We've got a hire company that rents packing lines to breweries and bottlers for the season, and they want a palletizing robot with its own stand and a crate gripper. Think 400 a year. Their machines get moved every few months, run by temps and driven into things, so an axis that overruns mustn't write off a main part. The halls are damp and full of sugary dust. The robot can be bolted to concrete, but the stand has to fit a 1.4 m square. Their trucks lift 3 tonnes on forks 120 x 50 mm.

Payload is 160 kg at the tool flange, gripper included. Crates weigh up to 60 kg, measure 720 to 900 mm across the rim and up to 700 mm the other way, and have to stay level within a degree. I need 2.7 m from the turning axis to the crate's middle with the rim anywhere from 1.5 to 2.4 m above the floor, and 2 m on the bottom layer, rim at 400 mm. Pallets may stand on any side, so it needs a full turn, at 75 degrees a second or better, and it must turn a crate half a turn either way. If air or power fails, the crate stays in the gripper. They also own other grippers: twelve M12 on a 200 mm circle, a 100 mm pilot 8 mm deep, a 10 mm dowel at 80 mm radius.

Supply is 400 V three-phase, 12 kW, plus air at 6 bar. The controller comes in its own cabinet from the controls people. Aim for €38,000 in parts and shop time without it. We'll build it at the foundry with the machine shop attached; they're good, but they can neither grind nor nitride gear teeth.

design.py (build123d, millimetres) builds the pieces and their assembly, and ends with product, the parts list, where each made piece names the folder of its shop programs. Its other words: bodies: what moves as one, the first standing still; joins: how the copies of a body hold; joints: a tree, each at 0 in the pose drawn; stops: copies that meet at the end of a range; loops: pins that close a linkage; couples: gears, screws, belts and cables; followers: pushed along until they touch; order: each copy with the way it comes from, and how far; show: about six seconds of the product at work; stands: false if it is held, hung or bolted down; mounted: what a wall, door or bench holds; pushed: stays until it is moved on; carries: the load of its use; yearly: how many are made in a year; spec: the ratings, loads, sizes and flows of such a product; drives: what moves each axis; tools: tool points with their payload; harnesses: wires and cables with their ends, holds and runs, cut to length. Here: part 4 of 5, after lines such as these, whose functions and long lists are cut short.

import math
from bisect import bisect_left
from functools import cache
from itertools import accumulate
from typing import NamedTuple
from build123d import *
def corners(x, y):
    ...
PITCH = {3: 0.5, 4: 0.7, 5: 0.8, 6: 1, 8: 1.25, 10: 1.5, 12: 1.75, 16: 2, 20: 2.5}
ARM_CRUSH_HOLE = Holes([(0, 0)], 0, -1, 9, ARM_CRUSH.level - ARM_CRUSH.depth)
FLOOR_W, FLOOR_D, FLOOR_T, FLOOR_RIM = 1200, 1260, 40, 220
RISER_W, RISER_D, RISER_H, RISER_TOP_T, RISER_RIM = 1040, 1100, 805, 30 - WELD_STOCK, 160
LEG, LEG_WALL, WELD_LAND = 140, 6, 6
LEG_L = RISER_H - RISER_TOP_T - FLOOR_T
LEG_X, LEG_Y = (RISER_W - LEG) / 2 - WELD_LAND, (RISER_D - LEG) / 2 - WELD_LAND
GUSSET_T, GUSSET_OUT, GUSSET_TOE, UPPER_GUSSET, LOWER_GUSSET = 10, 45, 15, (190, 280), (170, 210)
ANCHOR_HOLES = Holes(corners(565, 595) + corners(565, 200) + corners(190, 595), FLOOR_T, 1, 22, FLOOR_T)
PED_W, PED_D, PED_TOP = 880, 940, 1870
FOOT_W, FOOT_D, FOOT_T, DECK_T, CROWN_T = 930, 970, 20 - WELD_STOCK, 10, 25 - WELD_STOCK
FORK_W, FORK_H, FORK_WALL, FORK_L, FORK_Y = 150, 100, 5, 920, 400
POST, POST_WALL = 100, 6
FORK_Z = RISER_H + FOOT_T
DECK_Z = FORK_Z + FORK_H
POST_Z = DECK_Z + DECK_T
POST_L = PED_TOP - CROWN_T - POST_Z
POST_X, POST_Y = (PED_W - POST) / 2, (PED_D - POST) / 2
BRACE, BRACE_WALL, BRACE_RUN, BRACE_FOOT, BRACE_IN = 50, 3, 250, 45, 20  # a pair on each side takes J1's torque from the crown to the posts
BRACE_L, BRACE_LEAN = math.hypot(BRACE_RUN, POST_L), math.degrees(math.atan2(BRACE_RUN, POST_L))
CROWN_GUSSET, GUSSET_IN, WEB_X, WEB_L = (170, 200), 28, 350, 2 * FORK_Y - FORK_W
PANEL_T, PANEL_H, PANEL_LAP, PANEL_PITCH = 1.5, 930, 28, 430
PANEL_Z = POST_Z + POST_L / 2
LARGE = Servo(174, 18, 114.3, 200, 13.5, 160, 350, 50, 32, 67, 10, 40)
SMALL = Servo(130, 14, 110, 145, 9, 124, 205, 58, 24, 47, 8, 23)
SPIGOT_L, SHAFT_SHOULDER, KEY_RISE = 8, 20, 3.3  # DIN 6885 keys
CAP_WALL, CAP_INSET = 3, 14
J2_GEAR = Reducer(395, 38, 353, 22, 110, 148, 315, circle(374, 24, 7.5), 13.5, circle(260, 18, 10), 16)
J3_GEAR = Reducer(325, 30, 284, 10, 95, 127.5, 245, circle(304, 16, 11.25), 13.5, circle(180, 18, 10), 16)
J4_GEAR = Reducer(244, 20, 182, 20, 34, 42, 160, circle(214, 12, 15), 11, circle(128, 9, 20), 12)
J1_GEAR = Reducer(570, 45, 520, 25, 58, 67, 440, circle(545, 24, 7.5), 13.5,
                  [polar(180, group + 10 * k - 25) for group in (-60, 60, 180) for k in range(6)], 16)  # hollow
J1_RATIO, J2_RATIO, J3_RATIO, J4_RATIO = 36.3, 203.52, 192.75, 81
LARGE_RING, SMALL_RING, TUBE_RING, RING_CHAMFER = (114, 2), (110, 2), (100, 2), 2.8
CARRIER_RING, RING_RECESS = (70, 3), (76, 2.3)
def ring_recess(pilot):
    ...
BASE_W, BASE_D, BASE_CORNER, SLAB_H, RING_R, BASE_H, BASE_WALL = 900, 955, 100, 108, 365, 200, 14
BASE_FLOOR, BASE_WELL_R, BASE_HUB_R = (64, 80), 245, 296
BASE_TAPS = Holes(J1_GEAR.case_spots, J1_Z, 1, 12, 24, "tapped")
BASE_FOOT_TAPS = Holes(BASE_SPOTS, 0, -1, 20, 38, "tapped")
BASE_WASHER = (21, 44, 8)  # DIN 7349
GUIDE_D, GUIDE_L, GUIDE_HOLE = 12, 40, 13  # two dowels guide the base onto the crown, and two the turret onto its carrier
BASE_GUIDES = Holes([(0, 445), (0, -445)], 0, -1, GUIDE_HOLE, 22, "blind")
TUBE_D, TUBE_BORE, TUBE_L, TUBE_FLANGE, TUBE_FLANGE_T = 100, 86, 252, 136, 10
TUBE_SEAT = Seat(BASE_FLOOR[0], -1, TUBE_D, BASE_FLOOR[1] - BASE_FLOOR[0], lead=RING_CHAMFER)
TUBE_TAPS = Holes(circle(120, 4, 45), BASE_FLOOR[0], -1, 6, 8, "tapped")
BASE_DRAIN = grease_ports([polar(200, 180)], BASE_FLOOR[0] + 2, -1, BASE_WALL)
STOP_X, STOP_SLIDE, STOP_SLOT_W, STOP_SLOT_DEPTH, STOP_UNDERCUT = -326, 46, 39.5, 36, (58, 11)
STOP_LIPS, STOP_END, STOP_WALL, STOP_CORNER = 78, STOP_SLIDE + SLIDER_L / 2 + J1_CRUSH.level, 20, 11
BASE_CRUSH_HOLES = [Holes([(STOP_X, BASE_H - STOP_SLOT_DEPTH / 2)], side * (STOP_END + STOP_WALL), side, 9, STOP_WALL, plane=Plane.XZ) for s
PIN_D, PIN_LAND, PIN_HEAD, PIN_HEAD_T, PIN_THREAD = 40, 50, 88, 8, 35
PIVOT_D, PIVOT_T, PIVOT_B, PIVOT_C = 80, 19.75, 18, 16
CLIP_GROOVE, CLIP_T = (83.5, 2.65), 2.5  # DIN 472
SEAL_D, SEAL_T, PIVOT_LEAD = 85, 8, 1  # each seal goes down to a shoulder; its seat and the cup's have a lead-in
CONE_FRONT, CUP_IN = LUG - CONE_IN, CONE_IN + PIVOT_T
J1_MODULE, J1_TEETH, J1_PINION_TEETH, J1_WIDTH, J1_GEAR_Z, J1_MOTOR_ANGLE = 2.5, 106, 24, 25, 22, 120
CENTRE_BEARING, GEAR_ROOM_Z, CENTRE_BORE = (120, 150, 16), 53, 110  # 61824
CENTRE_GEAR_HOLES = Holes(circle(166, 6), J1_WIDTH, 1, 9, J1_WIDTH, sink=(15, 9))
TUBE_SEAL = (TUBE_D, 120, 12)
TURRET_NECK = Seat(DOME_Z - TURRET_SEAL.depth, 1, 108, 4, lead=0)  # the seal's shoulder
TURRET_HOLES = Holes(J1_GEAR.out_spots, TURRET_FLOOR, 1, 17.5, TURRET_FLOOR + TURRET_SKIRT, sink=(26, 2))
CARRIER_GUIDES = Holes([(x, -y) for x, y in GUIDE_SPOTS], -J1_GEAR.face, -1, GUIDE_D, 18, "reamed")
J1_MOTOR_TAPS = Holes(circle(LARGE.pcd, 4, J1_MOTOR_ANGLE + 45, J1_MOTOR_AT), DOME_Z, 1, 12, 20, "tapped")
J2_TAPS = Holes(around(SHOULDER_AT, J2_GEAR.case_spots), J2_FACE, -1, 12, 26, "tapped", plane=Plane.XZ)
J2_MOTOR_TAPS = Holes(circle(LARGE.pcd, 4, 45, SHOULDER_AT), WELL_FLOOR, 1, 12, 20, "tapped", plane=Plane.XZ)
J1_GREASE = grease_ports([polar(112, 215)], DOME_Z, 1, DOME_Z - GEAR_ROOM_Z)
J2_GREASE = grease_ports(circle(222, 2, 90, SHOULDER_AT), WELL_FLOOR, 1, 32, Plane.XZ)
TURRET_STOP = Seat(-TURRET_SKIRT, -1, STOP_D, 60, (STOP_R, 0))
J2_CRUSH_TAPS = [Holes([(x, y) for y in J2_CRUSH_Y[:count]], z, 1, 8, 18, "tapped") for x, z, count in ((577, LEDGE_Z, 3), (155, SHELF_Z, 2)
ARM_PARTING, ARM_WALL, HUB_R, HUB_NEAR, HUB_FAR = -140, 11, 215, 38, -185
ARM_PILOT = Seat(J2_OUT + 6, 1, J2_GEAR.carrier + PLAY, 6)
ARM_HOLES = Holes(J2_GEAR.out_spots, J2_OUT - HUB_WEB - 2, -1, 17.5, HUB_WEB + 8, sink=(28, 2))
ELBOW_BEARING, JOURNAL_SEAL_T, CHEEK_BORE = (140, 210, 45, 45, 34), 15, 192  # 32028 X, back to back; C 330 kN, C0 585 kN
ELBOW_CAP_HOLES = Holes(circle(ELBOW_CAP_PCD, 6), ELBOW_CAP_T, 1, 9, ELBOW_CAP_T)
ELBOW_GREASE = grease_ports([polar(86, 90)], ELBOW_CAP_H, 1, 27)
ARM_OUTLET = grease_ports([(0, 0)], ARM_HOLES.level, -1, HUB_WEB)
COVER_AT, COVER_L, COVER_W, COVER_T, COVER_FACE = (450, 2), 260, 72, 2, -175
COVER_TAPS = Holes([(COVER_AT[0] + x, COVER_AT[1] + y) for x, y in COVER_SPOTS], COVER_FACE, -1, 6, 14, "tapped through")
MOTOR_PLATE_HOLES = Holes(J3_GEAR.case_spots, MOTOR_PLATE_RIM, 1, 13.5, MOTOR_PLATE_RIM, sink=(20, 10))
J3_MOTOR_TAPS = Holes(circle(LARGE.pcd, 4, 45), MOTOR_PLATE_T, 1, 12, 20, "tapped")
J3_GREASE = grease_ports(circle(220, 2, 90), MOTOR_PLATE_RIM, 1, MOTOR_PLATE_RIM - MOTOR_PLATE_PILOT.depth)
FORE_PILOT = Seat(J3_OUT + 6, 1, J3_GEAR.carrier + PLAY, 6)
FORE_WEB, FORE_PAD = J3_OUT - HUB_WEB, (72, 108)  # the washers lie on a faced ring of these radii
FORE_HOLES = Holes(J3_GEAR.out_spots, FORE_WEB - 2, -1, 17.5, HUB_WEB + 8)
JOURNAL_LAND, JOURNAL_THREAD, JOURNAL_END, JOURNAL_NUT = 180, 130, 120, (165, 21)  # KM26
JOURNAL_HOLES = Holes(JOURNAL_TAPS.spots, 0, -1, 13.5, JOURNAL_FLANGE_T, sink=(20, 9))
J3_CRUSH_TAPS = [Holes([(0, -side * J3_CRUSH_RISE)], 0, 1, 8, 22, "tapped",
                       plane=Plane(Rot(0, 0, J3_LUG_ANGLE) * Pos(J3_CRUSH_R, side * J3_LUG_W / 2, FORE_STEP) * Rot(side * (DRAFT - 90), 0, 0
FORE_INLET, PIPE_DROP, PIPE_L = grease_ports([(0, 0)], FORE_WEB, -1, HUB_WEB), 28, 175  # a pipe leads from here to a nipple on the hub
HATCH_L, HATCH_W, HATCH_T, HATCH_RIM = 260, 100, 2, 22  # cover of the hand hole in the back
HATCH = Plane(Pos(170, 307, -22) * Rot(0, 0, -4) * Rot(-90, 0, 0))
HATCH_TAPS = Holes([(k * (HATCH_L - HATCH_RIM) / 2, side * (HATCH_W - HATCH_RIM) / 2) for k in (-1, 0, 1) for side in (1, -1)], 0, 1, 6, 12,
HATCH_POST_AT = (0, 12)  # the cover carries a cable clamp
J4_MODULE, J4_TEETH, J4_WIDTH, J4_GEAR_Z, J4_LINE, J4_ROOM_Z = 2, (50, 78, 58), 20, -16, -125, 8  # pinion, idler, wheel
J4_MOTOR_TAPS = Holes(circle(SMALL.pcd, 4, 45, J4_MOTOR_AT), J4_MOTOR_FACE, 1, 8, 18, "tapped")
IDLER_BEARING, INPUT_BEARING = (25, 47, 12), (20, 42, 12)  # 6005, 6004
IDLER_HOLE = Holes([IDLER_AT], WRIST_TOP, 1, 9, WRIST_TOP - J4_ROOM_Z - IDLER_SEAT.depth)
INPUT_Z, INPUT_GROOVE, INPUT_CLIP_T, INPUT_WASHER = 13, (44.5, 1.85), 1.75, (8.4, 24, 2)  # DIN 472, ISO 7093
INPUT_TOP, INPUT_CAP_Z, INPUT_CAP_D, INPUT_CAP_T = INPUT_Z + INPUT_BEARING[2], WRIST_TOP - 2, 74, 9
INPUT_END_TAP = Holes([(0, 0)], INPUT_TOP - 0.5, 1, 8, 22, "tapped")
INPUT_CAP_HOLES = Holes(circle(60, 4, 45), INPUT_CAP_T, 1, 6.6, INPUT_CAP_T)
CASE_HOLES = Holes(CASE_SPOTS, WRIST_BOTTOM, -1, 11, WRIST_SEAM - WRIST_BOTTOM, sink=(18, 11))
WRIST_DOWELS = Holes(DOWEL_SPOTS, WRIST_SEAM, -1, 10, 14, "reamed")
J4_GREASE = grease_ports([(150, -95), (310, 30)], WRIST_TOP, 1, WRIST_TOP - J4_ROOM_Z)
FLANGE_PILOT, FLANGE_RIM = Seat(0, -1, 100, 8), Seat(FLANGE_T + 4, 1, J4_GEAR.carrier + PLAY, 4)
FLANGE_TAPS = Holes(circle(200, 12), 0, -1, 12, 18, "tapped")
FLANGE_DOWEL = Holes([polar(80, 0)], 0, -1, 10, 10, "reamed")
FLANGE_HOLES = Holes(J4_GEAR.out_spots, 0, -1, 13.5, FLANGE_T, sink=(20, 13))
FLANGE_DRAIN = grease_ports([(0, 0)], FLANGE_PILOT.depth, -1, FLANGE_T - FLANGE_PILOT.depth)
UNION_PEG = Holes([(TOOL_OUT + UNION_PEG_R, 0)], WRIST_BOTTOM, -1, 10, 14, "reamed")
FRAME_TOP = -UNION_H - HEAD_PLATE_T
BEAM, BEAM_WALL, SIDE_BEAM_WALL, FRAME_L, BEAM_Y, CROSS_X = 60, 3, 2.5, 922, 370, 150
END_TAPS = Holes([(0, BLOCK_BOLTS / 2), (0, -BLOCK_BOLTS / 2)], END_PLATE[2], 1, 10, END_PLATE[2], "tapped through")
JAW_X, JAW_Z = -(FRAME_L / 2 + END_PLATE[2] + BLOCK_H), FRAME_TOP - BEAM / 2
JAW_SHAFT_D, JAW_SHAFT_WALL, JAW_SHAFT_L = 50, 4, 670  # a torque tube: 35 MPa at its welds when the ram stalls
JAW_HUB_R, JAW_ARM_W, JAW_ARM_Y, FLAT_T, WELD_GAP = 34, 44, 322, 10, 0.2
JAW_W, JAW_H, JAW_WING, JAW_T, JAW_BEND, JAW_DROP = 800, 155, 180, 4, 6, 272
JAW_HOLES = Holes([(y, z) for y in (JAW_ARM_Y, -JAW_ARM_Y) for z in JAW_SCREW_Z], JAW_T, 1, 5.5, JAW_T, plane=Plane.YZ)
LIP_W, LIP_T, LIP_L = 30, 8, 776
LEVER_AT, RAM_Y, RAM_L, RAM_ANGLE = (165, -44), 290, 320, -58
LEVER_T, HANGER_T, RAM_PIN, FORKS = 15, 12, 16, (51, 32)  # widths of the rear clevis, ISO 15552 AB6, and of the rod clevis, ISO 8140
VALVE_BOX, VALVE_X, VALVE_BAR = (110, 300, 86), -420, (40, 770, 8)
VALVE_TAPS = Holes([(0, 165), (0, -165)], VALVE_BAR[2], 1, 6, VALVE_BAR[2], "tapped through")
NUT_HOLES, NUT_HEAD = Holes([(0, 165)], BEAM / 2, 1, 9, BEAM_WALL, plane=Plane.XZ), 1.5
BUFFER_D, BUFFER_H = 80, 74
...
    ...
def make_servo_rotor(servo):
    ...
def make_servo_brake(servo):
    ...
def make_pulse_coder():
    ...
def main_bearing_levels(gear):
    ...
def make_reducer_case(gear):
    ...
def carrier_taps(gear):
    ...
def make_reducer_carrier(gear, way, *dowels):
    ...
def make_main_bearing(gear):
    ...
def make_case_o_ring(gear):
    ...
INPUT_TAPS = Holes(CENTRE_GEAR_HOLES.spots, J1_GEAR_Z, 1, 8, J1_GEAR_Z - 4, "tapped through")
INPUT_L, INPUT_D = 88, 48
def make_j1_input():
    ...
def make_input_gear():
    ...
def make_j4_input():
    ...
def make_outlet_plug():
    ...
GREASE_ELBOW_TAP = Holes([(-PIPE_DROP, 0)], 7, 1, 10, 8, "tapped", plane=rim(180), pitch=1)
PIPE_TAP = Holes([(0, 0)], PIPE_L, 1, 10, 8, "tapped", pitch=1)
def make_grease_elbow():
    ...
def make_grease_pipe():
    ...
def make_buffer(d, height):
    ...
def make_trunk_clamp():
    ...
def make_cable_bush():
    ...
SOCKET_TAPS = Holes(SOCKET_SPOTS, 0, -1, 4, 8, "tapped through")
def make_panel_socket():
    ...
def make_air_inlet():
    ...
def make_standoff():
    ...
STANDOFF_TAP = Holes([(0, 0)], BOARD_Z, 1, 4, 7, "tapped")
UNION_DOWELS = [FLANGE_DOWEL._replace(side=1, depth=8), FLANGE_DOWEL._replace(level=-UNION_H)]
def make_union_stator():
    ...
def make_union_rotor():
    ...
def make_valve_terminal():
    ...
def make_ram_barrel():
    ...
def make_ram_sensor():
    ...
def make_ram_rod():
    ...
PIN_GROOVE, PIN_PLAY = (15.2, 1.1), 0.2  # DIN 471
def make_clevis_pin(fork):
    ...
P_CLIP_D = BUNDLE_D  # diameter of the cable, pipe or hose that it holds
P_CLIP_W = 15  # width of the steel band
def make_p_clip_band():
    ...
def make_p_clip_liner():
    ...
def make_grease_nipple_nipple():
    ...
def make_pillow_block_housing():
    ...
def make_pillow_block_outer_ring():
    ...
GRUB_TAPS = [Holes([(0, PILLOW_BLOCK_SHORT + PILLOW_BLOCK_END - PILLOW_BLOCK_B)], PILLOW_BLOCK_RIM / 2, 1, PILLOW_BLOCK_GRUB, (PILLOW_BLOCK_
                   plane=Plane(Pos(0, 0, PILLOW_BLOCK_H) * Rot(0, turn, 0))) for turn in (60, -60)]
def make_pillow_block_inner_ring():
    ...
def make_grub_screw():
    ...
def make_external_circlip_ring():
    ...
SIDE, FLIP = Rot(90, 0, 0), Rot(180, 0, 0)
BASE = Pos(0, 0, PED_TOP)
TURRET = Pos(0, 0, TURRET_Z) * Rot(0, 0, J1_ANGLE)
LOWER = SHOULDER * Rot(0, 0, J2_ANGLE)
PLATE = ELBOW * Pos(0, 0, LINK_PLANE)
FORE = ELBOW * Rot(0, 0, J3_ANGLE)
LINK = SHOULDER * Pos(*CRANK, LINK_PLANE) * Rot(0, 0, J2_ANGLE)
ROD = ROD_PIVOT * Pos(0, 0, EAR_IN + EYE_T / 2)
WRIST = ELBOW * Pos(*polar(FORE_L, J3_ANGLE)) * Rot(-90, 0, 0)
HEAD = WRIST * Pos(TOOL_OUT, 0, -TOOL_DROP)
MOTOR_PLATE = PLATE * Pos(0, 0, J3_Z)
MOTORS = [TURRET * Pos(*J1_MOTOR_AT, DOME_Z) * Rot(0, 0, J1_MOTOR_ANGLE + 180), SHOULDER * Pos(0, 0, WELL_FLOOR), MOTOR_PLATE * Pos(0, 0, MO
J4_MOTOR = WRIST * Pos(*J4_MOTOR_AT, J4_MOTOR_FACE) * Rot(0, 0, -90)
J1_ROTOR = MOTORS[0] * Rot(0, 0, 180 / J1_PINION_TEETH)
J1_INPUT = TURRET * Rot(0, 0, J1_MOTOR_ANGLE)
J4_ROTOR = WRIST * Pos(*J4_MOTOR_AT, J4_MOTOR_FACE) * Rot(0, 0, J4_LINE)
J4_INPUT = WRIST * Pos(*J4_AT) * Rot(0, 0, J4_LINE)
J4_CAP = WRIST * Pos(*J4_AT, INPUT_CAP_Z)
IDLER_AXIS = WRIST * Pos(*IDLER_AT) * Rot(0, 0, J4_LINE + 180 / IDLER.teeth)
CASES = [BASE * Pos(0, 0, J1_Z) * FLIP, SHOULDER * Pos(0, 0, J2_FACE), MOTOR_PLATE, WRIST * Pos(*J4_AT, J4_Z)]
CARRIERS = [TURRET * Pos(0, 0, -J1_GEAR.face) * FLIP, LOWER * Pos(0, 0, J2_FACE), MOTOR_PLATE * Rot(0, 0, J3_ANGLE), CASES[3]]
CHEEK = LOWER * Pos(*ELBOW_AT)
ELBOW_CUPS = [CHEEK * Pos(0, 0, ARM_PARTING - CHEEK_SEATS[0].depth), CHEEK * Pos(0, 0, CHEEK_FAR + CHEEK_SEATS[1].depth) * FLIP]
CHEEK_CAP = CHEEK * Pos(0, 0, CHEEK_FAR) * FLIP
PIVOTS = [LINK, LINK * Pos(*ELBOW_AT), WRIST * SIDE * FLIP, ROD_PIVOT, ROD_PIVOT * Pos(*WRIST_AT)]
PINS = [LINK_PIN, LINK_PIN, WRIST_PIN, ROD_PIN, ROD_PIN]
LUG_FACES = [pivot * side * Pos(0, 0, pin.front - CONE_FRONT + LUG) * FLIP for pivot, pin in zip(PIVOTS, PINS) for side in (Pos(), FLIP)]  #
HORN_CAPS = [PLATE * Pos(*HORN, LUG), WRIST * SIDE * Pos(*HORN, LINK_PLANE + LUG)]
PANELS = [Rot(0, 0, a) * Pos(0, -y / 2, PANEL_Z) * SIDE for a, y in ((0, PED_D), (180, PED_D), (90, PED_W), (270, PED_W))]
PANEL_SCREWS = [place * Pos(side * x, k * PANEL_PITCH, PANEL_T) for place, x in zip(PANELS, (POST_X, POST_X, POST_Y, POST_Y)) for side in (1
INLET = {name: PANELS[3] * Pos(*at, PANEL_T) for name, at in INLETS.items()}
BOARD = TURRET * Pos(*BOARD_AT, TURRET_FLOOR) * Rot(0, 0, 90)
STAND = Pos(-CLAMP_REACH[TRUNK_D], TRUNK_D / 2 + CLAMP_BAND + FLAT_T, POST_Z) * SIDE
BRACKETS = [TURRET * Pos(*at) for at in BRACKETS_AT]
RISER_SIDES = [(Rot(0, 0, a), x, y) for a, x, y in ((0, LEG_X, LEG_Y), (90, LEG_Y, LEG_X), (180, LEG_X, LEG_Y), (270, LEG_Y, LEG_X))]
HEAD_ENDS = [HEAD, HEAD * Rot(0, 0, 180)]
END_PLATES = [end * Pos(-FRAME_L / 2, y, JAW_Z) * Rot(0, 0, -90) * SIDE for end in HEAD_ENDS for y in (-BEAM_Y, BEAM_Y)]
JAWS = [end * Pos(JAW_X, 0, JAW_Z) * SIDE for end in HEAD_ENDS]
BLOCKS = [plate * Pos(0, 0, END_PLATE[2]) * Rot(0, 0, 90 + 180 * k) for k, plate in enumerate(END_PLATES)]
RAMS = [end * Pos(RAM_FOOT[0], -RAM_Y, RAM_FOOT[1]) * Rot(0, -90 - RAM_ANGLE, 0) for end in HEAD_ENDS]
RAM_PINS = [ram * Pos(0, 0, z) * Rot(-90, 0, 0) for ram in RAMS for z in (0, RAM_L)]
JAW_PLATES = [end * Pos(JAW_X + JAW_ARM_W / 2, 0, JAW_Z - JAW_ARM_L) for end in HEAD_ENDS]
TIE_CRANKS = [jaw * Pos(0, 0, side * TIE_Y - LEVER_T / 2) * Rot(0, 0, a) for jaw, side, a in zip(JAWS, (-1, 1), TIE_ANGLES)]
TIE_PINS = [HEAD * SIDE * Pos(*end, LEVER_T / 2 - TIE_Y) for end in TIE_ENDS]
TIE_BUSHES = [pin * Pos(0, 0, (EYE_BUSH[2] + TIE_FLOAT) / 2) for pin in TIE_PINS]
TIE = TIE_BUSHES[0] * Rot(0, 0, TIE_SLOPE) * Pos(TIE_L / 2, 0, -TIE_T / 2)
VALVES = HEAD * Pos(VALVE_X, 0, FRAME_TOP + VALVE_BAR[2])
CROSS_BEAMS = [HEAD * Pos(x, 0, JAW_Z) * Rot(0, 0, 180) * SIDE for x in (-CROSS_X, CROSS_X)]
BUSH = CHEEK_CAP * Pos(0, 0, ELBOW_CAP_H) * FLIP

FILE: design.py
SLIDER, SLIDER_RANGE = BASE * Pos(STOP_X, STOP_SLIDE, BASE_H - STOP_SLOT_DEPTH) * Rot(0, 0, 90), [-2 * STOP_SLIDE, 0]
PEDESTAL_SIDES = [(Rot(0, 0, a), x, y) for a, x, y in ((0, POST_X, POST_Y), (90, POST_Y, POST_X), (180, POST_X, POST_Y), (270, POST_Y, POST_X))]


def at(frame, holes, lift=0):
    return [frame * place for place in holes.places(lift)]


J1_CUPS = [at(BASE, hole, -STOP_WALL)[0] * FLIP for hole in BASE_CRUSH_HOLES]
J2_CUPS, J3_CUPS = ([place for taps in patterns for place in at(frame, taps)] for frame, patterns in ((TURRET, J2_CRUSH_TAPS), (FORE, J3_CRUSH_TAPS)))
LINK_POSTS = [*at(LINK, LINK_POST_TAPS), *at(PLATE, PLATE_POST_TAPS)]
HATCH_POST = FORE * HATCH.location * Pos(*HATCH_POST_AT) * FLIP
ARM_POSTS = [*at(LOWER, ARM_POST_TAPS), *at(LOWER, CHEEK_POST_TAPS), *at(WRIST, NOSE_TAPS), HATCH_POST]
TRUNK_CLAMPS = [*at(STAND, STAND_TAPS), at(BRACKETS[0], BRACKET_HOLE)[0] * Rot(0, 0, 180)]
LINK_CLAMPS = [*at(BRACKETS[1], BRACKET_HOLE), *[post * Pos(0, 0, LINK_POST_L) * Rot(0, 0, a) for post, a in zip(LINK_POSTS, (110, 130, 65))]]
ARM_CLAMPS = [at(TURRET, RIM_TAPS)[0] * Rot(0, 0, -70), at(FORE, FORE_CLAMP_TAPS)[0] * Rot(0, 0, 90),
              *[post * Pos(0, 0, ARM_POST_L) * Rot(0, 0, a) for post, a in zip(ARM_POSTS, (90, 90, 90, -20, 90))]]
HOSE_CLAMPS = [HEAD * Pos(x, NUT_HOLES.spots[0][1], FRAME_TOP - BEAM - NUT_HEAD) * FLIP * Rot(0, 0, 90) for x in (-CROSS_X, CROSS_X)]
BRACKET_CLAMPS, EARTHS = [TRUNK_CLAMPS[1], LINK_CLAMPS[0]], at(STAND, EARTH_TAPS) + at(TURRET, TURRET_EARTH)
GREASE_ELBOW = FORE * Pos(0, 0, FORE_WEB)
PIPE = at(GREASE_ELBOW, GREASE_ELBOW_TAP)[0]
NIPPLES = [at(frame, port)[0] for frame, port in ((TURRET, J1_GREASE), (TURRET, J2_GREASE), (PIPE, PIPE_TAP), (WRIST, J4_GREASE), (CHEEK_CAP, ELBOW_GREASE))]
PLUGS = [*at(BASE, BASE_DRAIN), at(TURRET, J2_GREASE)[1], *at(LOWER, ARM_OUTLET), *at(MOTOR_PLATE, J3_GREASE), at(WRIST, J4_GREASE)[1], *at(HEAD, FLANGE_DRAIN)]
PIVOT_NIPPLES = [at(frame, port)[0] for frame, (port, _) in ((TURRET, POST_GREASE), (PLATE, PLATE_GREASE[0]), (FORE, FORE_GREASE), (PLATE, PLATE_GREASE[1]), (WRIST, HORN_GREASE))]


def placed(piece, places):
    return [place * piece for place in places]


def screws(d, length, places):
    return placed(make_cap_screw(d, length), places)


def sunk(frame, holes):
    return at(frame, holes, -holes.sink[1])


def clips(piece, clamps):
    return placed(piece, [clamp * Pos(CLAMP_REACH[BUNDLE_D], 0) * Rot(0, 0, 180) for clamp in clamps])


def on_legs(clamps):
    return [clamp * Pos(0, 0, CLAMP_LEGS) for clamp in clamps]


def gussets(z, upside):
    return [turn * Pos(side * (LEG / 2 - x), -y - GUSSET_OUT, z) * Rot(0, 0, 90 - 90 * side) * Rot(90 * upside, 0, 0) * Pos(0, 0, -GUSSET_T / 2) for turn, x, y in RISER_SIDES for side in (1, -1)]


def braces():
    return [turn * Pos(side * (POST / 2 + BRACE_FOOT + BRACE_RUN / 2 - x), BRACE_IN - y, PANEL_Z) * Rot(0, 0, 90 - 90 * side) * Rot(0, BRACE_LEAN, 0) for turn, x, y in PEDESTAL_SIDES for side in (1, -1)]


def crown_gussets():
    return [turn * Pos(side * (POST / 2 - x), GUSSET_IN - y, POST_Z + POST_L) * Rot(0, 0, 90 - 90 * side) * Rot(-90, 0, 0) * Pos(0, 0, -GUSSET_T / 2) for turn, x, y in PEDESTAL_SIDES for side in (1, -1)]


def main_bearings(k, gear):
    return placed(make_main_bearing(gear), [CASES[k] * Pos(0, 0, z) for z in main_bearing_levels(gear)])


def servo_bearings(servo, motors):
    return placed(make_ring(*servo_inside(servo)[3]), [motor * Pos(0, 0, z) for motor in motors for z in (8, servo.length - 20)])


if __name__ == "__main__":
    centre_rings, idler_rings, input_rings = ball_bearing(*CENTRE_BEARING), ball_bearing(*IDLER_BEARING), ball_bearing(*INPUT_BEARING)
    idler_seats = [IDLER_AXIS * Pos(0, 0, IDLER_TOP - k * IDLER_BEARING[2]) for k in (1, 2)]
    pinion_ends = [J1_ROTOR * Pos(0, 0, -LARGE.reach - 1), J4_ROTOR * Pos(0, 0, -SMALL.reach - 1)]
    pivot_cups = [face * Pos(0, 0, CUP_IN) * FLIP for face in LUG_FACES]
    band, liner, in_chamfer = make_p_clip_band(), make_p_clip_liner(), Pos(0, 0, -0.8)
    recesses = [frame * ring_recess(pilot).place() * Pos(0, 0, -RING_RECESS[1] / 2) for frame, pilot in ((LOWER, ARM_PILOT), (FORE, FORE_PILOT), (HEAD, FLANGE_RIM))]
    assembly = Compound(children=[
        Pos() * make_floor_plate(),  # Floor plate-1
        *placed(make_riser_leg(), [turn * Pos(x, y, FLOOR_T + LEG_L / 2) for turn, x, y in RISER_SIDES]),  # Riser leg
        *placed(make_riser_side_beam(), [Pos(0, y, FLOOR_T + LEG_L - LEG / 2) * Rot(0, 0, 90) * SIDE for y in (-LEG_Y, LEG_Y)]),  # Riser side beam
        *placed(make_riser_end_beam(), [Pos(x, 0, FLOOR_T + LEG_L - LEG / 2) * SIDE for x in (LEG_X, -LEG_X)]),  # Riser end beam
        *placed(make_upper_gusset(), gussets(FLOOR_T + LEG_L - LEG, -1)),  # Upper gusset
        *placed(make_lower_gusset(), gussets(FLOOR_T, 1)),  # Lower gusset
        Pos(0, 0, FLOOR_T + LEG_L) * make_riser_top(),  # Riser top-1
        *placed(make_hexagon_bolt(FLOOR_T + 3), at(Pos(), ANCHOR_HOLES, 3)),  # Floor anchor
        *placed(make_ring(21, 37, 3), at(Pos(), ANCHOR_HOLES) + at(Pos(0, 0, RISER_H), FOOT_HOLES)),  # Washer M20
        Pos(0, 0, RISER_H) * make_foot_plate(),  # Foot plate-1

        *placed(make_hexagon_bolt(45), at(Pos(0, 0, RISER_H), FOOT_HOLES, 3)),  # Foot bolt
        *placed(make_fork_pocket(), [Pos(0, y, FORK_Z + FORK_H / 2) * Rot(0, 0, 90) * SIDE for y in (-FORK_Y, FORK_Y)]),  # Fork pocket
        *placed(make_fork_web(), [Pos(x, 0, FORK_Z + FORK_H / 2) * SIDE for x in (-WEB_X, WEB_X)]),  # Fork web
        Pos(0, 0, DECK_Z) * make_deck_plate(),  # Deck plate-1
        *placed(make_corner_post(), [Pos(x, y, PANEL_Z) * Rot(0, 0, 90 + 90 * k) for k, (x, y) in enumerate(corners(POST_X, POST_Y))]),  # Corner post
        *placed(make_pedestal_brace(), braces()),  # Pedestal brace
        *placed(make_crown_gusset(), crown_gussets()),  # Crown gusset
        Pos(0, 0, PED_TOP - CROWN_T) * make_crown_plate(),  # Crown plate-1
        STAND * make_cable_stand(),  # Cable stand-1
        *placed(make_side_panel(), PANELS[:2]),  # Side panel
        PANELS[2] * make_front_panel(),  # Front panel-1
        PANELS[3] * make_rear_panel(),  # Rear panel-1
        *placed(make_button_screw(), PANEL_SCREWS),  # Panel screw
        INLET["power"] * make_panel_socket(),  # Power socket-1
        INLET["signal"] * make_panel_socket(),  # Signal socket-1
        *screws(4, 8, at(INLET["power"], SOCKET_TAPS, PANEL_T) + at(INLET["signal"], SOCKET_TAPS, PANEL_T)),  # Socket screw
        INLET["air"] * make_air_inlet(),  # Air inlet-1
        INLET["air"] * Pos(0, 0, -PANEL_T - 3) * make_nut(20, 24, 3),  # Air inlet nut-1
        *placed(make_ring(6.4, 11, 0.7), EARTHS),  # Earth lock washer
        *screws(6, 10, [earth * Pos(0, 0, 0.7) for earth in EARTHS]),  # Earth screw
        BASE * make_base(),  # Base-1
        *placed(make_dowel(GUIDE_D, GUIDE_L), at(BASE, BASE_GUIDES, CROWN_T - GUIDE_L)),  # Base dowel
        *placed(make_ring(*BASE_WASHER), at(BASE, BASE_FOOT_TAPS, CROWN_T)),  # Base washer
        *screws(20, 60, at(BASE, BASE_FOOT_TAPS, CROWN_T + BASE_WASHER[2])),  # Base screw
        BASE * Pos(0, 0, BASE_FLOOR[0]) * make_guard_tube(),  # Guard tube-1
        BASE * TUBE_SEAT.place() * in_chamfer * make_o_ring(*TUBE_RING),  # Guard tube O-ring-1
        *screws(6, 16, at(BASE, TUBE_TAPS, TUBE_FLANGE_T)),  # Guard tube screw
        CASES[0] * make_reducer_case(J1_GEAR),  # J1 reducer case-1
        CASES[0] * make_case_o_ring(J1_GEAR),  # J1 O-ring-1
        *main_bearings(0, J1_GEAR),  # J1 main bearing
        CARRIERS[0] * make_reducer_carrier(J1_GEAR, 136.1, CARRIER_GUIDES),  # J1 reducer carrier-1
        *placed(make_dowel(GUIDE_D, GUIDE_L), at(CARRIERS[0], CARRIER_GUIDES, -CARRIER_GUIDES.depth)),  # Turret dowel
        J1_INPUT * make_j1_input(),  # J1 reducer input-1
        *screws(12, 65, at(BASE, BASE_TAPS, J1_GEAR.flange)),  # J1 case screw
        J1_INPUT * Pos(0, 0, J1_GEAR_Z) * make_centre_gear(),  # Centre gear-1
        *screws(8, 30, sunk(J1_INPUT * Pos(0, 0, J1_GEAR_Z), CENTRE_GEAR_HOLES)),  # Centre gear screw
        TURRET * Pos(0, 0, GEAR_ROOM_Z) * centre_rings[0],  # Centre bearing inner ring-1
        TURRET * Pos(0, 0, GEAR_ROOM_Z) * centre_rings[1],  # Centre bearing outer ring-1
        TURRET * Pos(0, 0, TURRET_NECK.level + TUBE_SEAL[2]) * FLIP * make_lip_seal(*TUBE_SEAL),  # Guard tube seal-1
        TURRET * make_turret(),  # Turret-1
        *screws(16, 55, sunk(TURRET, TURRET_HOLES)),  # Turret screw
        TURRET * TURRET_STOP.place() * make_stop_pin(),  # Stop pin-1
        SLIDER * make_stop_slider(),  # Stop slider-1
        *placed(make_j1_crush_cup(), J1_CUPS),  # J1 crush cup
        *screws(8, 30, [at(BASE, hole)[0] for hole in BASE_CRUSH_HOLES]),  # J1 cup screw
        *placed(make_arm_crush_cup(), J2_CUPS + J3_CUPS),  # Arm crush cup
        *screws(8, 20, [cup * Pos(0, 0, ARM_CRUSH_HOLE.depth) for cup in J2_CUPS]),  # J2 cup screw
        *screws(8, 25, [cup * Pos(0, 0, ARM_CRUSH_HOLE.depth) for cup in J3_CUPS]),  # J3 cup screw
        *placed(make_servo_frame(LARGE), MOTORS),  # Servo frame
        *placed(make_servo_stator(LARGE), MOTORS),  # Servo stator
        *placed(make_servo_rotor(LARGE), [J1_ROTOR, *MOTORS[1:]]),  # Servo rotor
        *servo_bearings(LARGE, MOTORS),  # Servo bearing
        *placed(make_servo_brake(LARGE), MOTORS),  # Servo brake
        *placed(make_o_ring(*LARGE_RING), [motor * in_chamfer for motor in MOTORS]),  # Servo O-ring
        *placed(make_o_ring(*CARRIER_RING), recesses),  # Carrier O-ring
        *placed(make_pulse_coder(), [motor * Pos(0, 0, LARGE.length) for motor in MOTORS]),  # Servo encoder
        *placed(make_encoder_cap(), [motor * Pos(0, 0, LARGE.length) for motor in MOTORS]),  # Encoder cap
        *screws(4, 10, [place for motor in MOTORS for place in at(motor, cap_taps(LARGE), CAP_WALL)] + at(J4_MOTOR, cap_taps(SMALL), CAP_WALL)),  # Encoder cap screw
        *screws(12, 35, at(TURRET, J1_MOTOR_TAPS, LARGE.foot) + at(TURRET, J2_MOTOR_TAPS, LARGE.foot) + at(MOTOR_PLATE, J3_MOTOR_TAPS, LARGE.foot)),  # Servo screw
        pinion_ends[0] * make_j1_pinion(),  # J1 pinion-1
        *placed(make_pinion_washer(), [end * FLIP for end in pinion_ends]),  # Pinion washer
        *screws(10, 25, [end * FLIP * Pos(0, 0, 5) for end in pinion_ends]),  # Pinion screw
        CASES[1] * make_reducer_case(J2_GEAR),  # J2 reducer case-1
        CASES[1] * make_case_o_ring(J2_GEAR),  # J2 O-ring-1
        *main_bearings(1, J2_GEAR),  # J2 main bearing
        CARRIERS[1] * make_reducer_carrier(J2_GEAR, INPUT_D + 2),  # J2 reducer carrier-1
        MOTORS[1] * make_input_gear(),  # J2 reducer input-1
        *screws(10, 60, [motor * FLIP * Pos(0, 0, SHAFT_SHOULDER + INPUT_L) for motor in MOTORS[1:]]),  # Draw screw
        *screws(12, 60, at(TURRET, J2_TAPS, J2_GEAR.flange)),  # J2 case screw
        LOWER * make_lower_arm(),  # Lower arm-1
        *screws(16, 55, sunk(LOWER, ARM_HOLES)),  # Lower arm screw
        LOWER * Pos(*COVER_AT, COVER_FACE - COVER_T) * make_arm_cover(),  # Arm cover-1
        *placed(make_button_screw(), at(LOWER, COVER_TAPS, COVER_T)),  # Arm cover screw
        *placed(make_buffer(BUFFER_D, BUFFER_H), at(LOWER, ARM_BUFFER_TAPS)),  # Buffer
        *placed(make_taper_cup(*ELBOW_BEARING), ELBOW_CUPS),  # Elbow bearing cup
        *placed(make_taper_cone(*ELBOW_BEARING), ELBOW_CUPS),  # Elbow bearing cone
        CHEEK * Pos(0, 0, ARM_PARTING - 1 - JOURNAL_SEAL_T) * make_lip_seal(JOURNAL_LAND, ELBOW_BEARING[1], JOURNAL_SEAL_T),  # Journal seal-1
        FORE * Pos(0, 0, JOURNAL_Z) * make_elbow_journal(),  # Elbow journal-1
        *screws(12, 40, sunk(FORE * Pos(0, 0, JOURNAL_Z), JOURNAL_HOLES)),  # Journal screw
        FORE * Pos(0, 0, CONE_FAR) * FLIP * make_locknut(JOURNAL_THREAD, *JOURNAL_NUT),  # Journal locknut-1
        CHEEK_CAP * make_elbow_cap(),  # Elbow cap-1
        CHEEK_CAP * Pos(0, 0, CAP_SEAL_Z) * FLIP * make_lip_seal(*CAP_SEAL),  # Elbow cap seal-1
        *screws(8, 30, at(CHEEK_CAP, ELBOW_CAP_HOLES)),  # Elbow cap screw
        BUSH * make_cable_bush(),  # Cable bush-1
        PLATE * make_elbow_plate(),  # Elbow plate-1
        MOTOR_PLATE * make_motor_plate(),  # Motor plate-1
        CASES[2] * make_reducer_case(J3_GEAR),  # J3 reducer case-1
        CASES[2] * make_case_o_ring(J3_GEAR),  # J3 O-ring-1
        *main_bearings(2, J3_GEAR),  # J3 main bearing
        CARRIERS[2] * make_reducer_carrier(J3_GEAR, INPUT_D + 2),  # J3 reducer carrier-1
        MOTORS[2] * make_input_gear(),  # J3 reducer input-1
        *screws(12, 70, sunk(MOTOR_PLATE, MOTOR_PLATE_HOLES)),  # J3 case screw
        FORE * make_forearm(),  # Forearm-1
        *placed(make_ring(17, 30, 3), at(FORE, FORE_HOLES)),  # Forearm washer
        *screws(16, 60, at(FORE, FORE_HOLES, 3)),  # Forearm screw
        GREASE_ELBOW * make_grease_elbow(),  # Grease elbow-1
        PIPE * make_grease_pipe(),  # Grease pipe-1
        FORE * HATCH.location * make_forearm_cover(),  # Forearm cover-1
        *placed(make_button_screw(), at(FORE, HATCH_TAPS, HATCH_T)),  # Forearm cover screw
        LINK * make_rear_link(),  # Rear link-1
        ROD * make_front_rod(),  # Front rod-1
        *placed(make_taper_cup(PIN_D, PIVOT_D, PIVOT_T, PIVOT_B, PIVOT_C), pivot_cups),  # Pivot bearing cup
        *placed(make_taper_cone(PIN_D, PIVOT_D, PIVOT_T, PIVOT_B, PIVOT_C), pivot_cups),  # Pivot bearing cone
        *placed(make_circlip(PIVOT_D, CLIP_GROOVE[0], CLIP_T), [face * Pos(0, 0, CUP_IN) for face in LUG_FACES]),  # Circlip
        *placed(make_lip_seal(PIN_LAND, SEAL_D, SEAL_T), [face * Pos(0, 0, SEAL_T) * FLIP for face in LUG_FACES[:7] + LUG_FACES[8:9]]),  # Pivot seal
        *placed(make_link_pin(), PIVOTS[:2]),  # Link pin
        PIVOTS[2] * make_wrist_shaft(),  # Wrist shaft-1
        *placed(make_rod_pin(), PIVOTS[3:]),  # Rod pin
        *screws(6, 20, [place for pivot, pin in zip(PIVOTS, PINS) for place in at(pivot, pin.holes())]),  # Pin screw
        *placed(make_pivot_sleeve(), [pivot * FLIP * Pos(0, 0, pin.front - CONE_FRONT) for pivot, pin in zip(PIVOTS[:3], PINS)]),  # Pivot sleeve
        *placed(make_locknut(PIN_THREAD, 52, NUT_T), [pivot * FLIP * Pos(0, 0, pin.nut) for pivot, pin in zip(PIVOTS, PINS)]),  # Pivot locknut
        *placed(make_horn_cap(), HORN_CAPS),  # Horn cap
        *screws(6, 16, [place for cap in HORN_CAPS for place in at(cap, HORN_CAP_HOLES)]),  # Horn cap screw
        WRIST * make_wrist_housing(),  # Wrist housing-1
        WRIST * make_wrist_gear_case(),  # Wrist gear case-1
        *placed(make_dowel(10, 24), at(WRIST, WRIST_DOWELS, -12)),  # Case dowel
        *screws(10, 70, sunk(WRIST, CASE_HOLES)),  # Gear case screw
        J4_MOTOR * make_servo_frame(SMALL),  # Wrist servo frame-1
        J4_MOTOR * make_servo_stator(SMALL),  # Wrist servo stator-1
        J4_ROTOR * make_servo_rotor(SMALL),  # Wrist servo rotor-1
        *servo_bearings(SMALL, [J4_MOTOR]),  # Wrist servo bearing
        J4_MOTOR * make_servo_brake(SMALL),  # Wrist servo brake-1
        J4_MOTOR * in_chamfer * make_o_ring(*SMALL_RING),  # Wrist servo O-ring-1
        J4_MOTOR * Pos(0, 0, SMALL.length) * make_pulse_coder(),  # Wrist servo encoder-1
        J4_MOTOR * Pos(0, 0, SMALL.length) * make_wrist_encoder_cap(),  # Wrist encoder cap-1
        *screws(8, 25, at(WRIST, J4_MOTOR_TAPS, SMALL.foot)),  # Wrist servo screw
        pinion_ends[1] * make_j4_pinion(),  # J4 pinion-1
        IDLER_AXIS * make_idler_pin(),  # Idler pin-1
        *screws(8, 16, at(WRIST, IDLER_HOLE)),  # Idler pin screw
        IDLER_AXIS * Pos(0, 0, J4_GEAR_Z) * make_idler_gear(),  # Idler gear-1
        *placed(idler_rings[0], idler_seats),  # Idler bearing inner ring
        *placed(idler_rings[1], idler_seats),  # Idler bearing outer ring
        IDLER_AXIS * Pos(0, 0, IDLER_LOW - 2.5) * make_ring(10.5, 30, 2.5),  # Idler washer-1
        *screws(10, 20, [IDLER_AXIS * Pos(0, 0, IDLER_LOW - 2.5) * FLIP]),  # Idler screw
        J4_INPUT * Pos(0, 0, J4_GEAR_Z) * make_j4_gear(),  # J4 gear-1
        J4_INPUT * Pos(0, 0, INPUT_Z) * input_rings[0],  # Input bearing inner ring-1
        J4_INPUT * Pos(0, 0, INPUT_Z) * input_rings[1],  # Input bearing outer ring-1
        J4_INPUT * Pos(0, 0, INPUT_Z - INPUT_CLIP_T) * make_circlip(INPUT_BEARING[1], INPUT_GROOVE[0], INPUT_CLIP_T),  # Input circlip-1
        J4_INPUT * Pos(0, 0, INPUT_TOP) * make_ring(*INPUT_WASHER),  # Input washer-1
        *screws(8, 20, [J4_INPUT * Pos(0, 0, INPUT_TOP + INPUT_WASHER[2])]),  # Input screw
        J4_CAP * make_input_cap(),  # Input cap-1
        *screws(6, 20, at(J4_CAP, INPUT_CAP_HOLES)),  # Input cap screw
        CASES[3] * make_reducer_case(J4_GEAR),  # J4 reducer case-1
        CASES[3] * make_case_o_ring(J4_GEAR),  # J4 O-ring-1
        *main_bearings(3, J4_GEAR),  # J4 main bearing
        CARRIERS[3] * make_reducer_carrier(J4_GEAR, 32.1),  # J4 reducer carrier-1
        J4_INPUT * make_j4_input(),  # J4 reducer input-1
        *screws(10, 40, at(WRIST, J4_TAPS, J4_GEAR.flange)),  # J4 case screw
        HEAD * make_tool_flange(),  # Tool flange-1
        *screws(12, 35, sunk(HEAD, FLANGE_HOLES)),  # Tool flange screw
        *placed(make_dowel(10, 16), at(HEAD, FLANGE_DOWEL, -9.5) + at(HEAD, UNION_DOWELS[1], -9.5)),  # Tool dowel
        *placed(make_grease_nipple_nipple(), NIPPLES),  # Grease nipple
        *placed(make_grease_nipple_nipple(), PIVOT_NIPPLES),  # Pivot nipple
        *placed(make_outlet_plug(), PLUGS),  # Grease plug
        *placed(make_standoff(), at(TURRET, BOARD_TAPS)),  # Standoff
        BOARD * Pos(0, 0, BOARD_Z) * make_battery_board(),  # Battery board-1
        *screws(4, 8, at(TURRET, BOARD_TAPS, BOARD_Z + BOARD_T)),  # Board screw
        BOARD * make_battery_cover(),  # Battery cover-1
        *screws(4, 10, at(TURRET, BOX_TAPS, BOX_WALL)),  # Battery cover screw
        *placed(make_cable_bracket(), BRACKETS),  # Cable bracket
        *screws(6, 16, [place for feet in BRACKET_FEET for place in at(TURRET, feet, BRACKET_T)]),  # Bracket screw
        *placed(make_link_post(), LINK_POSTS),  # Link post
        *placed(make_arm_post(), ARM_POSTS),  # Arm post
        *placed(make_trunk_clamp(), TRUNK_CLAMPS),  # Trunk clamp
        *clips(band, LINK_CLAMPS),  # Link clamp
        *clips(liner, LINK_CLAMPS),  # Link clamp liner
        *clips(band, ARM_CLAMPS),  # Arm clamp
        *clips(liner, ARM_CLAMPS),  # Arm clamp liner
        *placed(make_rivet_nut(), [at(tube, NUT_HOLES)[0] for tube in CROSS_BEAMS]),  # Rivet nut
        *clips(band, HOSE_CLAMPS),  # Hose clamp
        *clips(liner, HOSE_CLAMPS),  # Hose clamp liner
        *screws(6, 20, on_legs(HOSE_CLAMPS)),  # Hose clamp screw
        *screws(6, 12, on_legs(TRUNK_CLAMPS[:1] + ARM_CLAMPS[:2])),  # Clamp screw
        *screws(6, 16, on_legs(BRACKET_CLAMPS)),  # Bracket clamp screw
        *placed(make_stop_nut(6, 10, 5.2, 7), [clamp * FLIP * Pos(0, 0, BRACKET_T) for clamp in BRACKET_CLAMPS] + on_legs([ARM_CLAMPS[6] * Rot(0, 0, 30)])),  # Bracket clamp nut
        *screws(6, 75, on_legs(LINK_CLAMPS[1:])),  # Link post screw
        *screws(6, 30, [*on_legs(ARM_CLAMPS[2:6]), HATCH_POST * FLIP * Pos(0, 0, HATCH_T)]),  # Arm post screw
        HEAD * make_union_stator(),  # Rotary union stator-1
        HEAD * make_union_rotor(),  # Rotary union rotor-1
        *placed(make_dowel(10, 24), at(WRIST, UNION_PEG, -12)),  # Union dowel
        *placed(make_ring(13, 24, 2.5), at(HEAD, FLANGE_TAPS, -FRAME_TOP)),  # Adapter washer
        *screws(12, 120, at(HEAD, FLANGE_TAPS, 2.5 - FRAME_TOP)),  # Adapter screw
        HEAD * Pos(0, 0, FRAME_TOP) * make_head_plate(),  # Head plate-1
        *placed(make_head_beam(), [HEAD * Pos(0, y, JAW_Z) * Rot(0, 0, 90) * SIDE for y in (-BEAM_Y, BEAM_Y)]),  # Head beam
        *placed(make_head_cross_beam(), CROSS_BEAMS),  # Head cross beam
        VALVES * Pos(0, 0, -VALVE_BAR[2]) * make_valve_bar(),  # Valve bar-1
        *placed(make_end_plate(), END_PLATES),  # End plate
        *placed(make_ram_hanger(), [end * SIDE * Pos(0, 0, RAM_Y - HANGER_T / 2) for end in HEAD_ENDS]),  # Ram hanger
        *placed(make_pillow_block_housing(), BLOCKS),  # Pillow block
        *placed(make_pillow_block_outer_ring(), BLOCKS),  # Pillow block outer ring
        *placed(make_pillow_block_inner_ring(), BLOCKS),  # Pillow block inner ring
        *placed(make_grub_screw(), [at(frame, tap, 5 - tap.depth)[0] for frame in BLOCKS for tap in GRUB_TAPS]),  # Grub screw
        *placed(make_ring(10.5, 20, 2), [place for plate in END_PLATES for place in at(plate, END_TAPS, 15)]),  # Pillow block washer
        *screws(10, 30, [place for plate in END_PLATES for place in at(plate, END_TAPS, 17)]),  # Pillow block screw
        *placed(make_jaw_shaft(), JAWS),  # Jaw shaft
        *placed(make_jaw_stub(), [jaw * end * Pos(0, 0, -JAW_SHAFT_L / 2) for jaw in JAWS for end in (FLIP, Pos())]),  # Jaw stub
        *placed(make_jaw_arm(), [jaw * Pos(0, 0, y - FLAT_T / 2) for jaw in JAWS for y in (JAW_ARM_Y, -JAW_ARM_Y)]),  # Jaw arm
        *placed(make_jaw_lever(), [jaw * Pos(0, 0, RAM_Y - LEVER_T / 2) for jaw in JAWS]),  # Jaw lever
        *placed(make_jaw_plate(), JAW_PLATES),  # Jaw plate
        *placed(make_button_screw(5, 16), [place for plate in JAW_PLATES for place in at(plate, JAW_HOLES)]),  # Jaw screw
        *placed(make_jaw_lip(), [jaw * Pos(JAW_ARM_W / 2 + JAW_T + LIP_W / 2, LIP_T / 2 - JAW_DROP - JAW_H) for jaw in JAWS]),  # Jaw lip
        *placed(make_tie_crank(), TIE_CRANKS),  # Tie crank

        TIE * make_tie_link(),  # Tie link-1
        *placed(make_eye_bush(), RAM_PINS[::2] + TIE_BUSHES),  # Eye bush
        *placed(make_shoulder_screw(), TIE_PINS),  # Tie screw
        *placed(make_ram_barrel(), RAMS),  # Air cylinder
        *placed(make_ram_sensor(), RAMS),  # Air cylinder sensor
        *placed(make_ram_rod(), RAMS),  # Air cylinder rod
        *placed(make_clevis_pin(FORKS[0]), [pin * Pos(0, 0, FORKS[0] / 2) for pin in RAM_PINS[::2]]),  # Rear clevis pin
        *placed(make_clevis_pin(FORKS[1]), [pin * Pos(0, 0, FORKS[1] / 2) for pin in RAM_PINS[1::2]]),  # Rod clevis pin
        *placed(make_external_circlip_ring(), [pin * FLIP * Pos(0, 0, fork / 2 + PIN_PLAY) for pin, fork in zip(RAM_PINS, 2 * FORKS)]),  # Clevis circlip
        VALVES * make_valve_terminal(),  # Valve terminal-1
        *screws(6, 12, [VALVES * Pos(*spot, 3) for spot in VALVE_TAPS.spots]),  # Valve screw
    ])


# The product

def copies(*lists):
    """Names of copies from a list such as: Turret, Horn cap:2, Pin screw:1-4"""
    names = []
    for entry in ", ".join(lists).split(", "):
        name, _, numbers = entry.partition(":")
        ends = [int(n) for n in (numbers or "1").split("-")]
        names += [f"{name}-{n}" for n in range(ends[0], ends[-1] + 1)]
    return names


def nth(name, k, count=1):
    """The copies of a piece that belong to the k-th of several like places."""
    return f"{name}:{k * count + 1}-{(k + 1) * count}"


def lined(*clamps):
    return ", ".join(f"{name}, {name.replace(':', ' liner:')}" for name in clamps)


def point(frame, x=0, y=0, z=0):
    return [round(v, 3) for v in (frame * Pos(x, y, z)).position]


def way(frame, x=0, y=0, z=1):
    return [round(v, 7) for v in ((frame * Pos(x, y, z)).position - frame.position).normalized()]


def thread(male, d, pitch, start, end):
    return {"male": male, "d": d, "pitch": pitch, "from": [0, 0, start], "to": [0, 0, end]}


def tapped(*patterns):
    return [{"male": False, "d": holes.d, "pitch": holes.pitch or PITCH[holes.d], "from": point(place), "to": point(place, z=-thread_depth(holes))}
            for holes in patterns for place in holes.places()]


def made(material, finish, *names):
    return {name: {"folder": name.lower().replace(" ", "_"), "material": material, "finish": finish} for name in names}


def bought(name, material, finish, grams, threads=(), **more):
    return {"bought": name, "material": material, "finish": finish, "grams": grams, **({"threads": list(threads)} if threads else {}), **more}


def standard(finish, **sizes):
    return {name.replace("_", " "): {"bought": size, "finish": finish} for name, size in sizes.items()}


YELLOW, GREY, BLACK, LIGHT, BLUE, RED = "#ecd21c paint", "#3b3d42 paint", "#17171a paint", "#b9bcbd paint", "#1d2f66 paint", "#c8242c plastic"
STEEL, IRON, ALLOY, GEAR_STEEL, RACE = "mild steel S235", "ductile iron", "aluminium A356", "alloy steel 42CrMo4", "bearing steel 100Cr6"


def servo_pieces(prefix, name, servo, kilos):
    frame, stator, rotor, brake = (1000 * kg for kg in kilos)
    return {f"{prefix} frame": bought(name, "aluminium", BLACK, frame, tapped(cap_taps(servo))),
            f"{prefix} stator": bought(name, "electrical steel and copper", "copper", stator),
            f"{prefix} rotor": bought(name, "steel", "bright steel", rotor, tapped(shaft_tap(servo))),
            f"{prefix} bearing": bought(name, RACE, "ground steel", 6 * servo.shaft),
            f"{prefix} brake": bought(name, "steel", "zinc steel", brake),
            f"{prefix} encoder": bought(name, "aluminium", "black plastic", 300)}


def reducer_pieces(axis, name, gear, kilos, input_taps=()):
    case, carrier, bearing, shaft = (1000 * kg for kg in kilos)
    return {f"{axis} reducer case": bought(name, "steel", "blackened steel", case),
            f"{axis} reducer carrier": bought(name, "steel", "ground steel", carrier, tapped(carrier_taps(gear))),
            f"{axis} main bearing": bought(name, RACE, "ground steel", bearing),
            f"{axis} reducer input": bought(name, "steel", "ground steel", shaft, tapped(*input_taps)),
            f"{axis} O-ring": bought(f"O-ring {gear.pilot + 1.5} x 1.9, NBR 70", "rubber NBR", "black rubber", round(gear.pilot / 90, 1))}


def two_rings(prefix, name, grams, rings=("inner ring", "outer ring")):
    return {f"{prefix} {part}": bought(name, RACE, "ground steel", mass) for part, mass in zip(rings, grams)}


def shaft_seal(shaft, d, width, grams):
    return bought(f"rotary shaft seal {shaft} x {d} x {width}, type A, nbr", "rubber", "black rubber", grams)


def p_clip(name):
    size = f"P-clip {P_CLIP_D} mm, band {P_CLIP_W} wide, rubber-lined steel, M6"
    return {name: bought(size, "zinc steel", "zinc steel", 13.1), f"{name} liner": bought(size, "rubber", "black rubber", 2.8, flexible=True)}


UNION, PILLOW = "rotary union with slip ring for a robot flange with a circle of 200, slotted for its dowel, 1 air way, 6 tracks 24 V 2 A", "plummer block ball bearing P205 for a shaft of 25, with two grub screws"
CYLINDER = "ISO air cylinder 63 x 50 with rear and rod clevis, 1870 N at 6 bar, fitted with a twin piloted non-return valve and a position transmitter 24 V"
PIECES = {
    **made(STEEL, BLACK, "Floor plate", "Riser leg", "Riser side beam", "Riser end beam", "Upper gusset", "Lower gusset", "Riser top", "Arm cover"),
    **made(STEEL, GREY, "Foot plate", "Fork pocket", "Deck plate", "Corner post", "Crown plate", "Cable stand", "Fork web", "Pedestal brace", "Crown gusset"),
    **made("stainless steel 304", "brushed stainless steel", "Side panel", "Front panel", "Rear panel"),
    **made(IRON, GREY, "Base"),
    **made(IRON, YELLOW, "Turret", "Lower arm", "Elbow plate", "Motor plate", "Rear link"),
    **made(ALLOY, YELLOW, "Front rod", "Forearm", "Wrist housing", "Wrist gear case"),
    **made("alloy steel 42CrMo4", "blackened steel", "Link pin", "Rod pin", "Wrist shaft", "Pivot sleeve", "Idler pin", "Stop pin", "Elbow journal"),  # the bar comes quenched and tempered; the cast journal is treated after turning
    **made("steel C45", "blackened steel", "Tool flange", "Guard tube", "Pinion washer"),
    **made("aluminium 6061-T6", YELLOW, "Horn cap", "Elbow cap"),
    **made("aluminium 6061-T6", "black anodised aluminium", "Link post", "Arm post"),
    # The shop can neither grind nor nitride teeth
    **made(GEAR_STEEL, "bright steel", "Centre gear", "J1 pinion", "J4 pinion", "Idler gear", "J4 gear"),
    **made(STEEL, "zinc steel", "Cable bracket"),
    **made(STEEL, YELLOW, "Forearm cover"),
    **made("ABS", RED, "Encoder cap", "Wrist encoder cap"),
    **made("ABS", "black plastic", "Battery cover"),
    **made("FR4", "green", "Battery board"),
    **made(STEEL, LIGHT, "Head plate", "Ram hanger", "Jaw arm", "Jaw lever", "Tie crank"),
    **made(STEEL, BLUE, "Head beam", "Head cross beam", "End plate", "Valve bar"),
    **made("structural steel S355", LIGHT, "Jaw shaft", "Jaw stub"),
    **made("aluminium 5052-H32", LIGHT, "Jaw plate"),
    **made("aluminium 6061-T6", LIGHT, "Jaw lip", "Tie link"),
    **made("aluminium 6061-T6", YELLOW, "Input cap"),
    **made("alloy steel 42CrMo4", "blackened steel", "Stop slider"),
    **made(STEEL, "blackened steel", "J1 crush cup"),
    **made(STEEL, YELLOW, "Arm crush cup"),
    **servo_pieces("Servo", "AC servo motor 400 V 5.5 kW, 53 N m at 1000 rpm, 130 N m for seconds, 3300 rpm at most, with a winding thermistor as thermal protector, 90 V brake of 70 N m and absolute encoder", LARGE, (7, 20, 13, 5)),
    **servo_pieces("Wrist servo", "AC servo motor 400 V 1.4 kW, 6.5 N m at 2000 rpm, 3300 rpm at most, with a winding thermistor as thermal protector, 90 V brake and absolute encoder", SMALL, (2.5, 4, 3, 2)),
    **reducer_pieces("J1", "hollow cycloidal reducer RV-500C, 4900 N m", J1_GEAR, (58, 74, 5, 9), [INPUT_TAPS]),
    **reducer_pieces("J2", f"cycloidal reducer RV-700N, ratio {J2_RATIO}", J2_GEAR, (26, 70, 2.5, 1)),
    **reducer_pieces("J3", f"cycloidal reducer RV-500N, ratio {J3_RATIO}", J3_GEAR, (16, 37, 1.6, 1)),
    **reducer_pieces("J4", "cycloidal reducer RV-110E, ratio 81", J4_GEAR, (6.5, 9, 0.4, 0.8), [INPUT_END_TAP]),
    **two_rings("Pivot bearing", "taper roller bearing 30208, 40 x 80 x 19.75", (281, 139), ("cone", "cup")),
    **two_rings("Elbow bearing", "taper roller bearing 32028 X, 140 x 210 x 45", (3600, 1650), ("cone", "cup")),
    **two_rings("Centre bearing", "deep groove ball bearing 61824, 120 x 150 x 16", (250, 400)),
    **two_rings("Idler bearing", "deep groove ball bearing 6005, 25 x 47 x 12", (40, 40)),
    **two_rings("Input bearing", "deep groove ball bearing 6004, 20 x 42 x 12", (33, 36)),
    **standard("ground steel", Case_dowel="ISO2338 10x24", Tool_dowel="ISO2338 10x16", Union_dowel="ISO2338 10x24", Turret_dowel=f"ISO2338 {GUIDE_D}x{GUIDE_L}", Base_dowel=f"ISO2338 {GUIDE_D}x{GUIDE_L}"),
    **standard("blackened steel", Base_screw="ISO4762 M20x60", Guard_tube_screw="ISO4762 M6x16", J1_case_screw="ISO4762 M12x65", Centre_gear_screw="ISO4762 M8x30",
               Turret_screw="ISO4762 M16x55", Encoder_cap_screw="ISO4762 M4x10", Servo_screw="ISO4762 M12x35", Pinion_screw="ISO4762 M10x25", Draw_screw="ISO4762 M10x60",
               J2_case_screw="ISO4762 M12x60", Lower_arm_screw="ISO4762 M16x55", Journal_screw="ISO4762 M12x40", Elbow_cap_screw="ISO4762 M8x30",
               J3_case_screw="ISO4762 M12x70", Forearm_screw="ISO4762 M16x60", Pin_screw="ISO4762 M6x20", Gear_case_screw="ISO4762 M10x70",
               Wrist_servo_screw="ISO4762 M8x25", Idler_pin_screw="ISO4762 M8x16", Idler_screw="ISO4762 M10x20", J4_case_screw="ISO4762 M10x40", Tool_flange_screw="ISO4762 M12x35",
               Link_post_screw="ISO4762 M6x75", Arm_post_screw="ISO4762 M6x30", Adapter_screw="ISO4762 M12x120",
               J1_cup_screw="ISO4762 M8x30", J2_cup_screw="ISO4762 M8x20", J3_cup_screw="ISO4762 M8x25", Input_screw="ISO4762 M8x20", Input_cap_screw="ISO4762 M6x20",
               Adapter_washer="ISO7089 M12", Arm_cover_screw="ISO7380 M6x12", Forearm_washer="ISO7089 M16"),
    **standard("zinc steel", Socket_screw="ISO4762 M4x8", Earth_screw="ISO4762 M6x10", Board_screw="ISO4762 M4x8",
               Battery_cover_screw="ISO4762 M4x10", Bracket_screw="ISO4762 M6x16", Clamp_screw="ISO4762 M6x12", Pillow_block_screw="ISO4762 M10x30",
               Pillow_block_washer="ISO7089 M10", Valve_screw="ISO4762 M6x12", Hose_clamp_screw="ISO4762 M6x20", Bracket_clamp_screw="ISO4762 M6x16", Bracket_clamp_nut="ISO7040 M6"),
    **{f"{name} O-ring": {"bought": "ORING {}x{}".format(*size), "finish": "black rubber"}
       for name, size in (("Servo", LARGE_RING), ("Wrist servo", SMALL_RING), ("Guard tube", TUBE_RING), ("Carrier", CARRIER_RING))},
    **standard("stainless steel", Panel_screw="ISO7380 M6x12", Jaw_screw="ISO7380 M5x16"),
    **standard(YELLOW, Horn_cap_screw="ISO4762 M6x16", Forearm_cover_screw="ISO7380 M6x12"),
    **standard(GREY, Foot_bolt="ISO4017 M20x45", Washer_M20="ISO7089 M20"),
    "Floor anchor": bought("hexagon head concrete anchor M20", "zinc steel", BLACK, 185),  # it goes on 170 into the concrete
    "Earth lock washer": bought("serrated lock washer for M6, 6.4 x 11 x 0.7", "spring steel", "zinc steel", 0.35),
    "Idler washer": bought("large washer ISO 7093 M10", "zinc steel", "zinc steel", 12),
    "Input washer": bought("large washer ISO 7093 M8", "zinc steel", "zinc steel", 6.2),
    "Base washer": bought("thick washer DIN 7349 for M20, 21 x 44 x 8, 300 HV", "steel", "blackened steel", 74),
    "Input circlip": bought("bore circlip DIN 472 42 x 1.75, groove 44.5 x 1.85", "spring steel", "blackened spring steel", 5.4, flexible=True),
    "Circlip": bought("bore circlip DIN 472 80 x 2.5, groove 83.5 x 2.65", "spring steel", "blackened spring steel", 24, flexible=True),
    "Pivot seal": shaft_seal(PIN_LAND, SEAL_D, SEAL_T, 42),  # its lip points outward and lets old grease pass, as does the journal seal's
    "Guard tube seal": shaft_seal(*TUBE_SEAL, 91),
    "Journal seal": shaft_seal(JOURNAL_LAND, ELBOW_BEARING[1], JOURNAL_SEAL_T, 250),
    "Elbow cap seal": shaft_seal(*CAP_SEAL, 140),
    "Pivot locknut": bought("self-locking slotted shaft nut KM7, M35x1.5", "steel", "blackened steel", 55, [thread(False, PIN_THREAD, 1.5, 0, NUT_T)]),
    "Journal locknut": bought("self-locking slotted shaft nut KM26, M130x2", "steel", "blackened steel", 1250, [thread(False, JOURNAL_THREAD, 2, 0, JOURNAL_NUT[1])]),
    "Buffer": bought(f"polyurethane stop buffer {BUFFER_D} x {BUFFER_H}, 95 Shore A, with a stud M10", "polyurethane rubber on a steel plate", "black rubber", 560, [thread(True, 10, 1.5, 0, -18)]),
    **{name: bought("grease nipple M10x1, DIN 71412 A, straight", "zinc steel", "zinc steel", 6, [thread(True, 10, 1, 0, -5.5)]) for name in ("Grease nipple", "Pivot nipple")},
    "Grease plug": bought("screw plug with a taper thread M10x1, steel, hexagon socket 5", STEEL, "zinc steel", 4, [thread(True, 10, 1, 1, -7)]),
    "Grease elbow": bought("long grease line elbow M10x1, male and female", "zinc steel", "zinc steel", 52, [thread(True, 10, 1, 0, 7), *tapped(GREASE_ELBOW_TAP)]),
    "Grease pipe": bought(f"grease nipple extension M10x1, {PIPE_L} long", "zinc steel", "zinc steel", 165, [thread(True, 10, 1, 0, -6), *tapped(PIPE_TAP)]),
    "Cable bush": bought(f"slit rubber cable bush for a bore of {BUSH_D} and a bundle of {BUSH_BORE}", "rubber", "black rubber", 65),
    "Rivet nut": bought("blind rivet nut M6, flat head, sheet 3-5.5, steel", "zinc steel", "zinc steel", 4.7, [thread(False, 6, 1, -10, -16.5)]),
    "Standoff": bought("brass board pillar M4 x 10 with a stud", "brass", "brass", 3.6, [thread(True, 4, 0.7, 0, -8), *tapped(STANDOFF_TAP)]),
    "Trunk clamp": bought(f"rubber-lined cable clamp {TRUNK_D} x {TRUNK_W} with long legs, M6", "zinc steel", "black paint", 30),
    **p_clip("Link clamp"), **p_clip("Arm clamp"), **p_clip("Hose clamp"),
    "Power socket": bought("heavy-duty panel connector 16B, modular, 500 V, contacts 1 to 12 of 40 A, 13 to 24 of 10 A, and two earth terminals, 25 and 26, on its frame", "aluminium", "grey paint", 260, tapped(SOCKET_TAPS)),
    "Signal socket": bought("heavy-duty panel connector 16B, 40 contacts 10 A 250 V", "aluminium", "grey paint", 220, tapped(SOCKET_TAPS)),
    "Air inlet": bought("push-in bulkhead union 10 mm, M20x1.5", "brass", "nickel", 60, [thread(True, 20, 1.5, 0, -22)]),
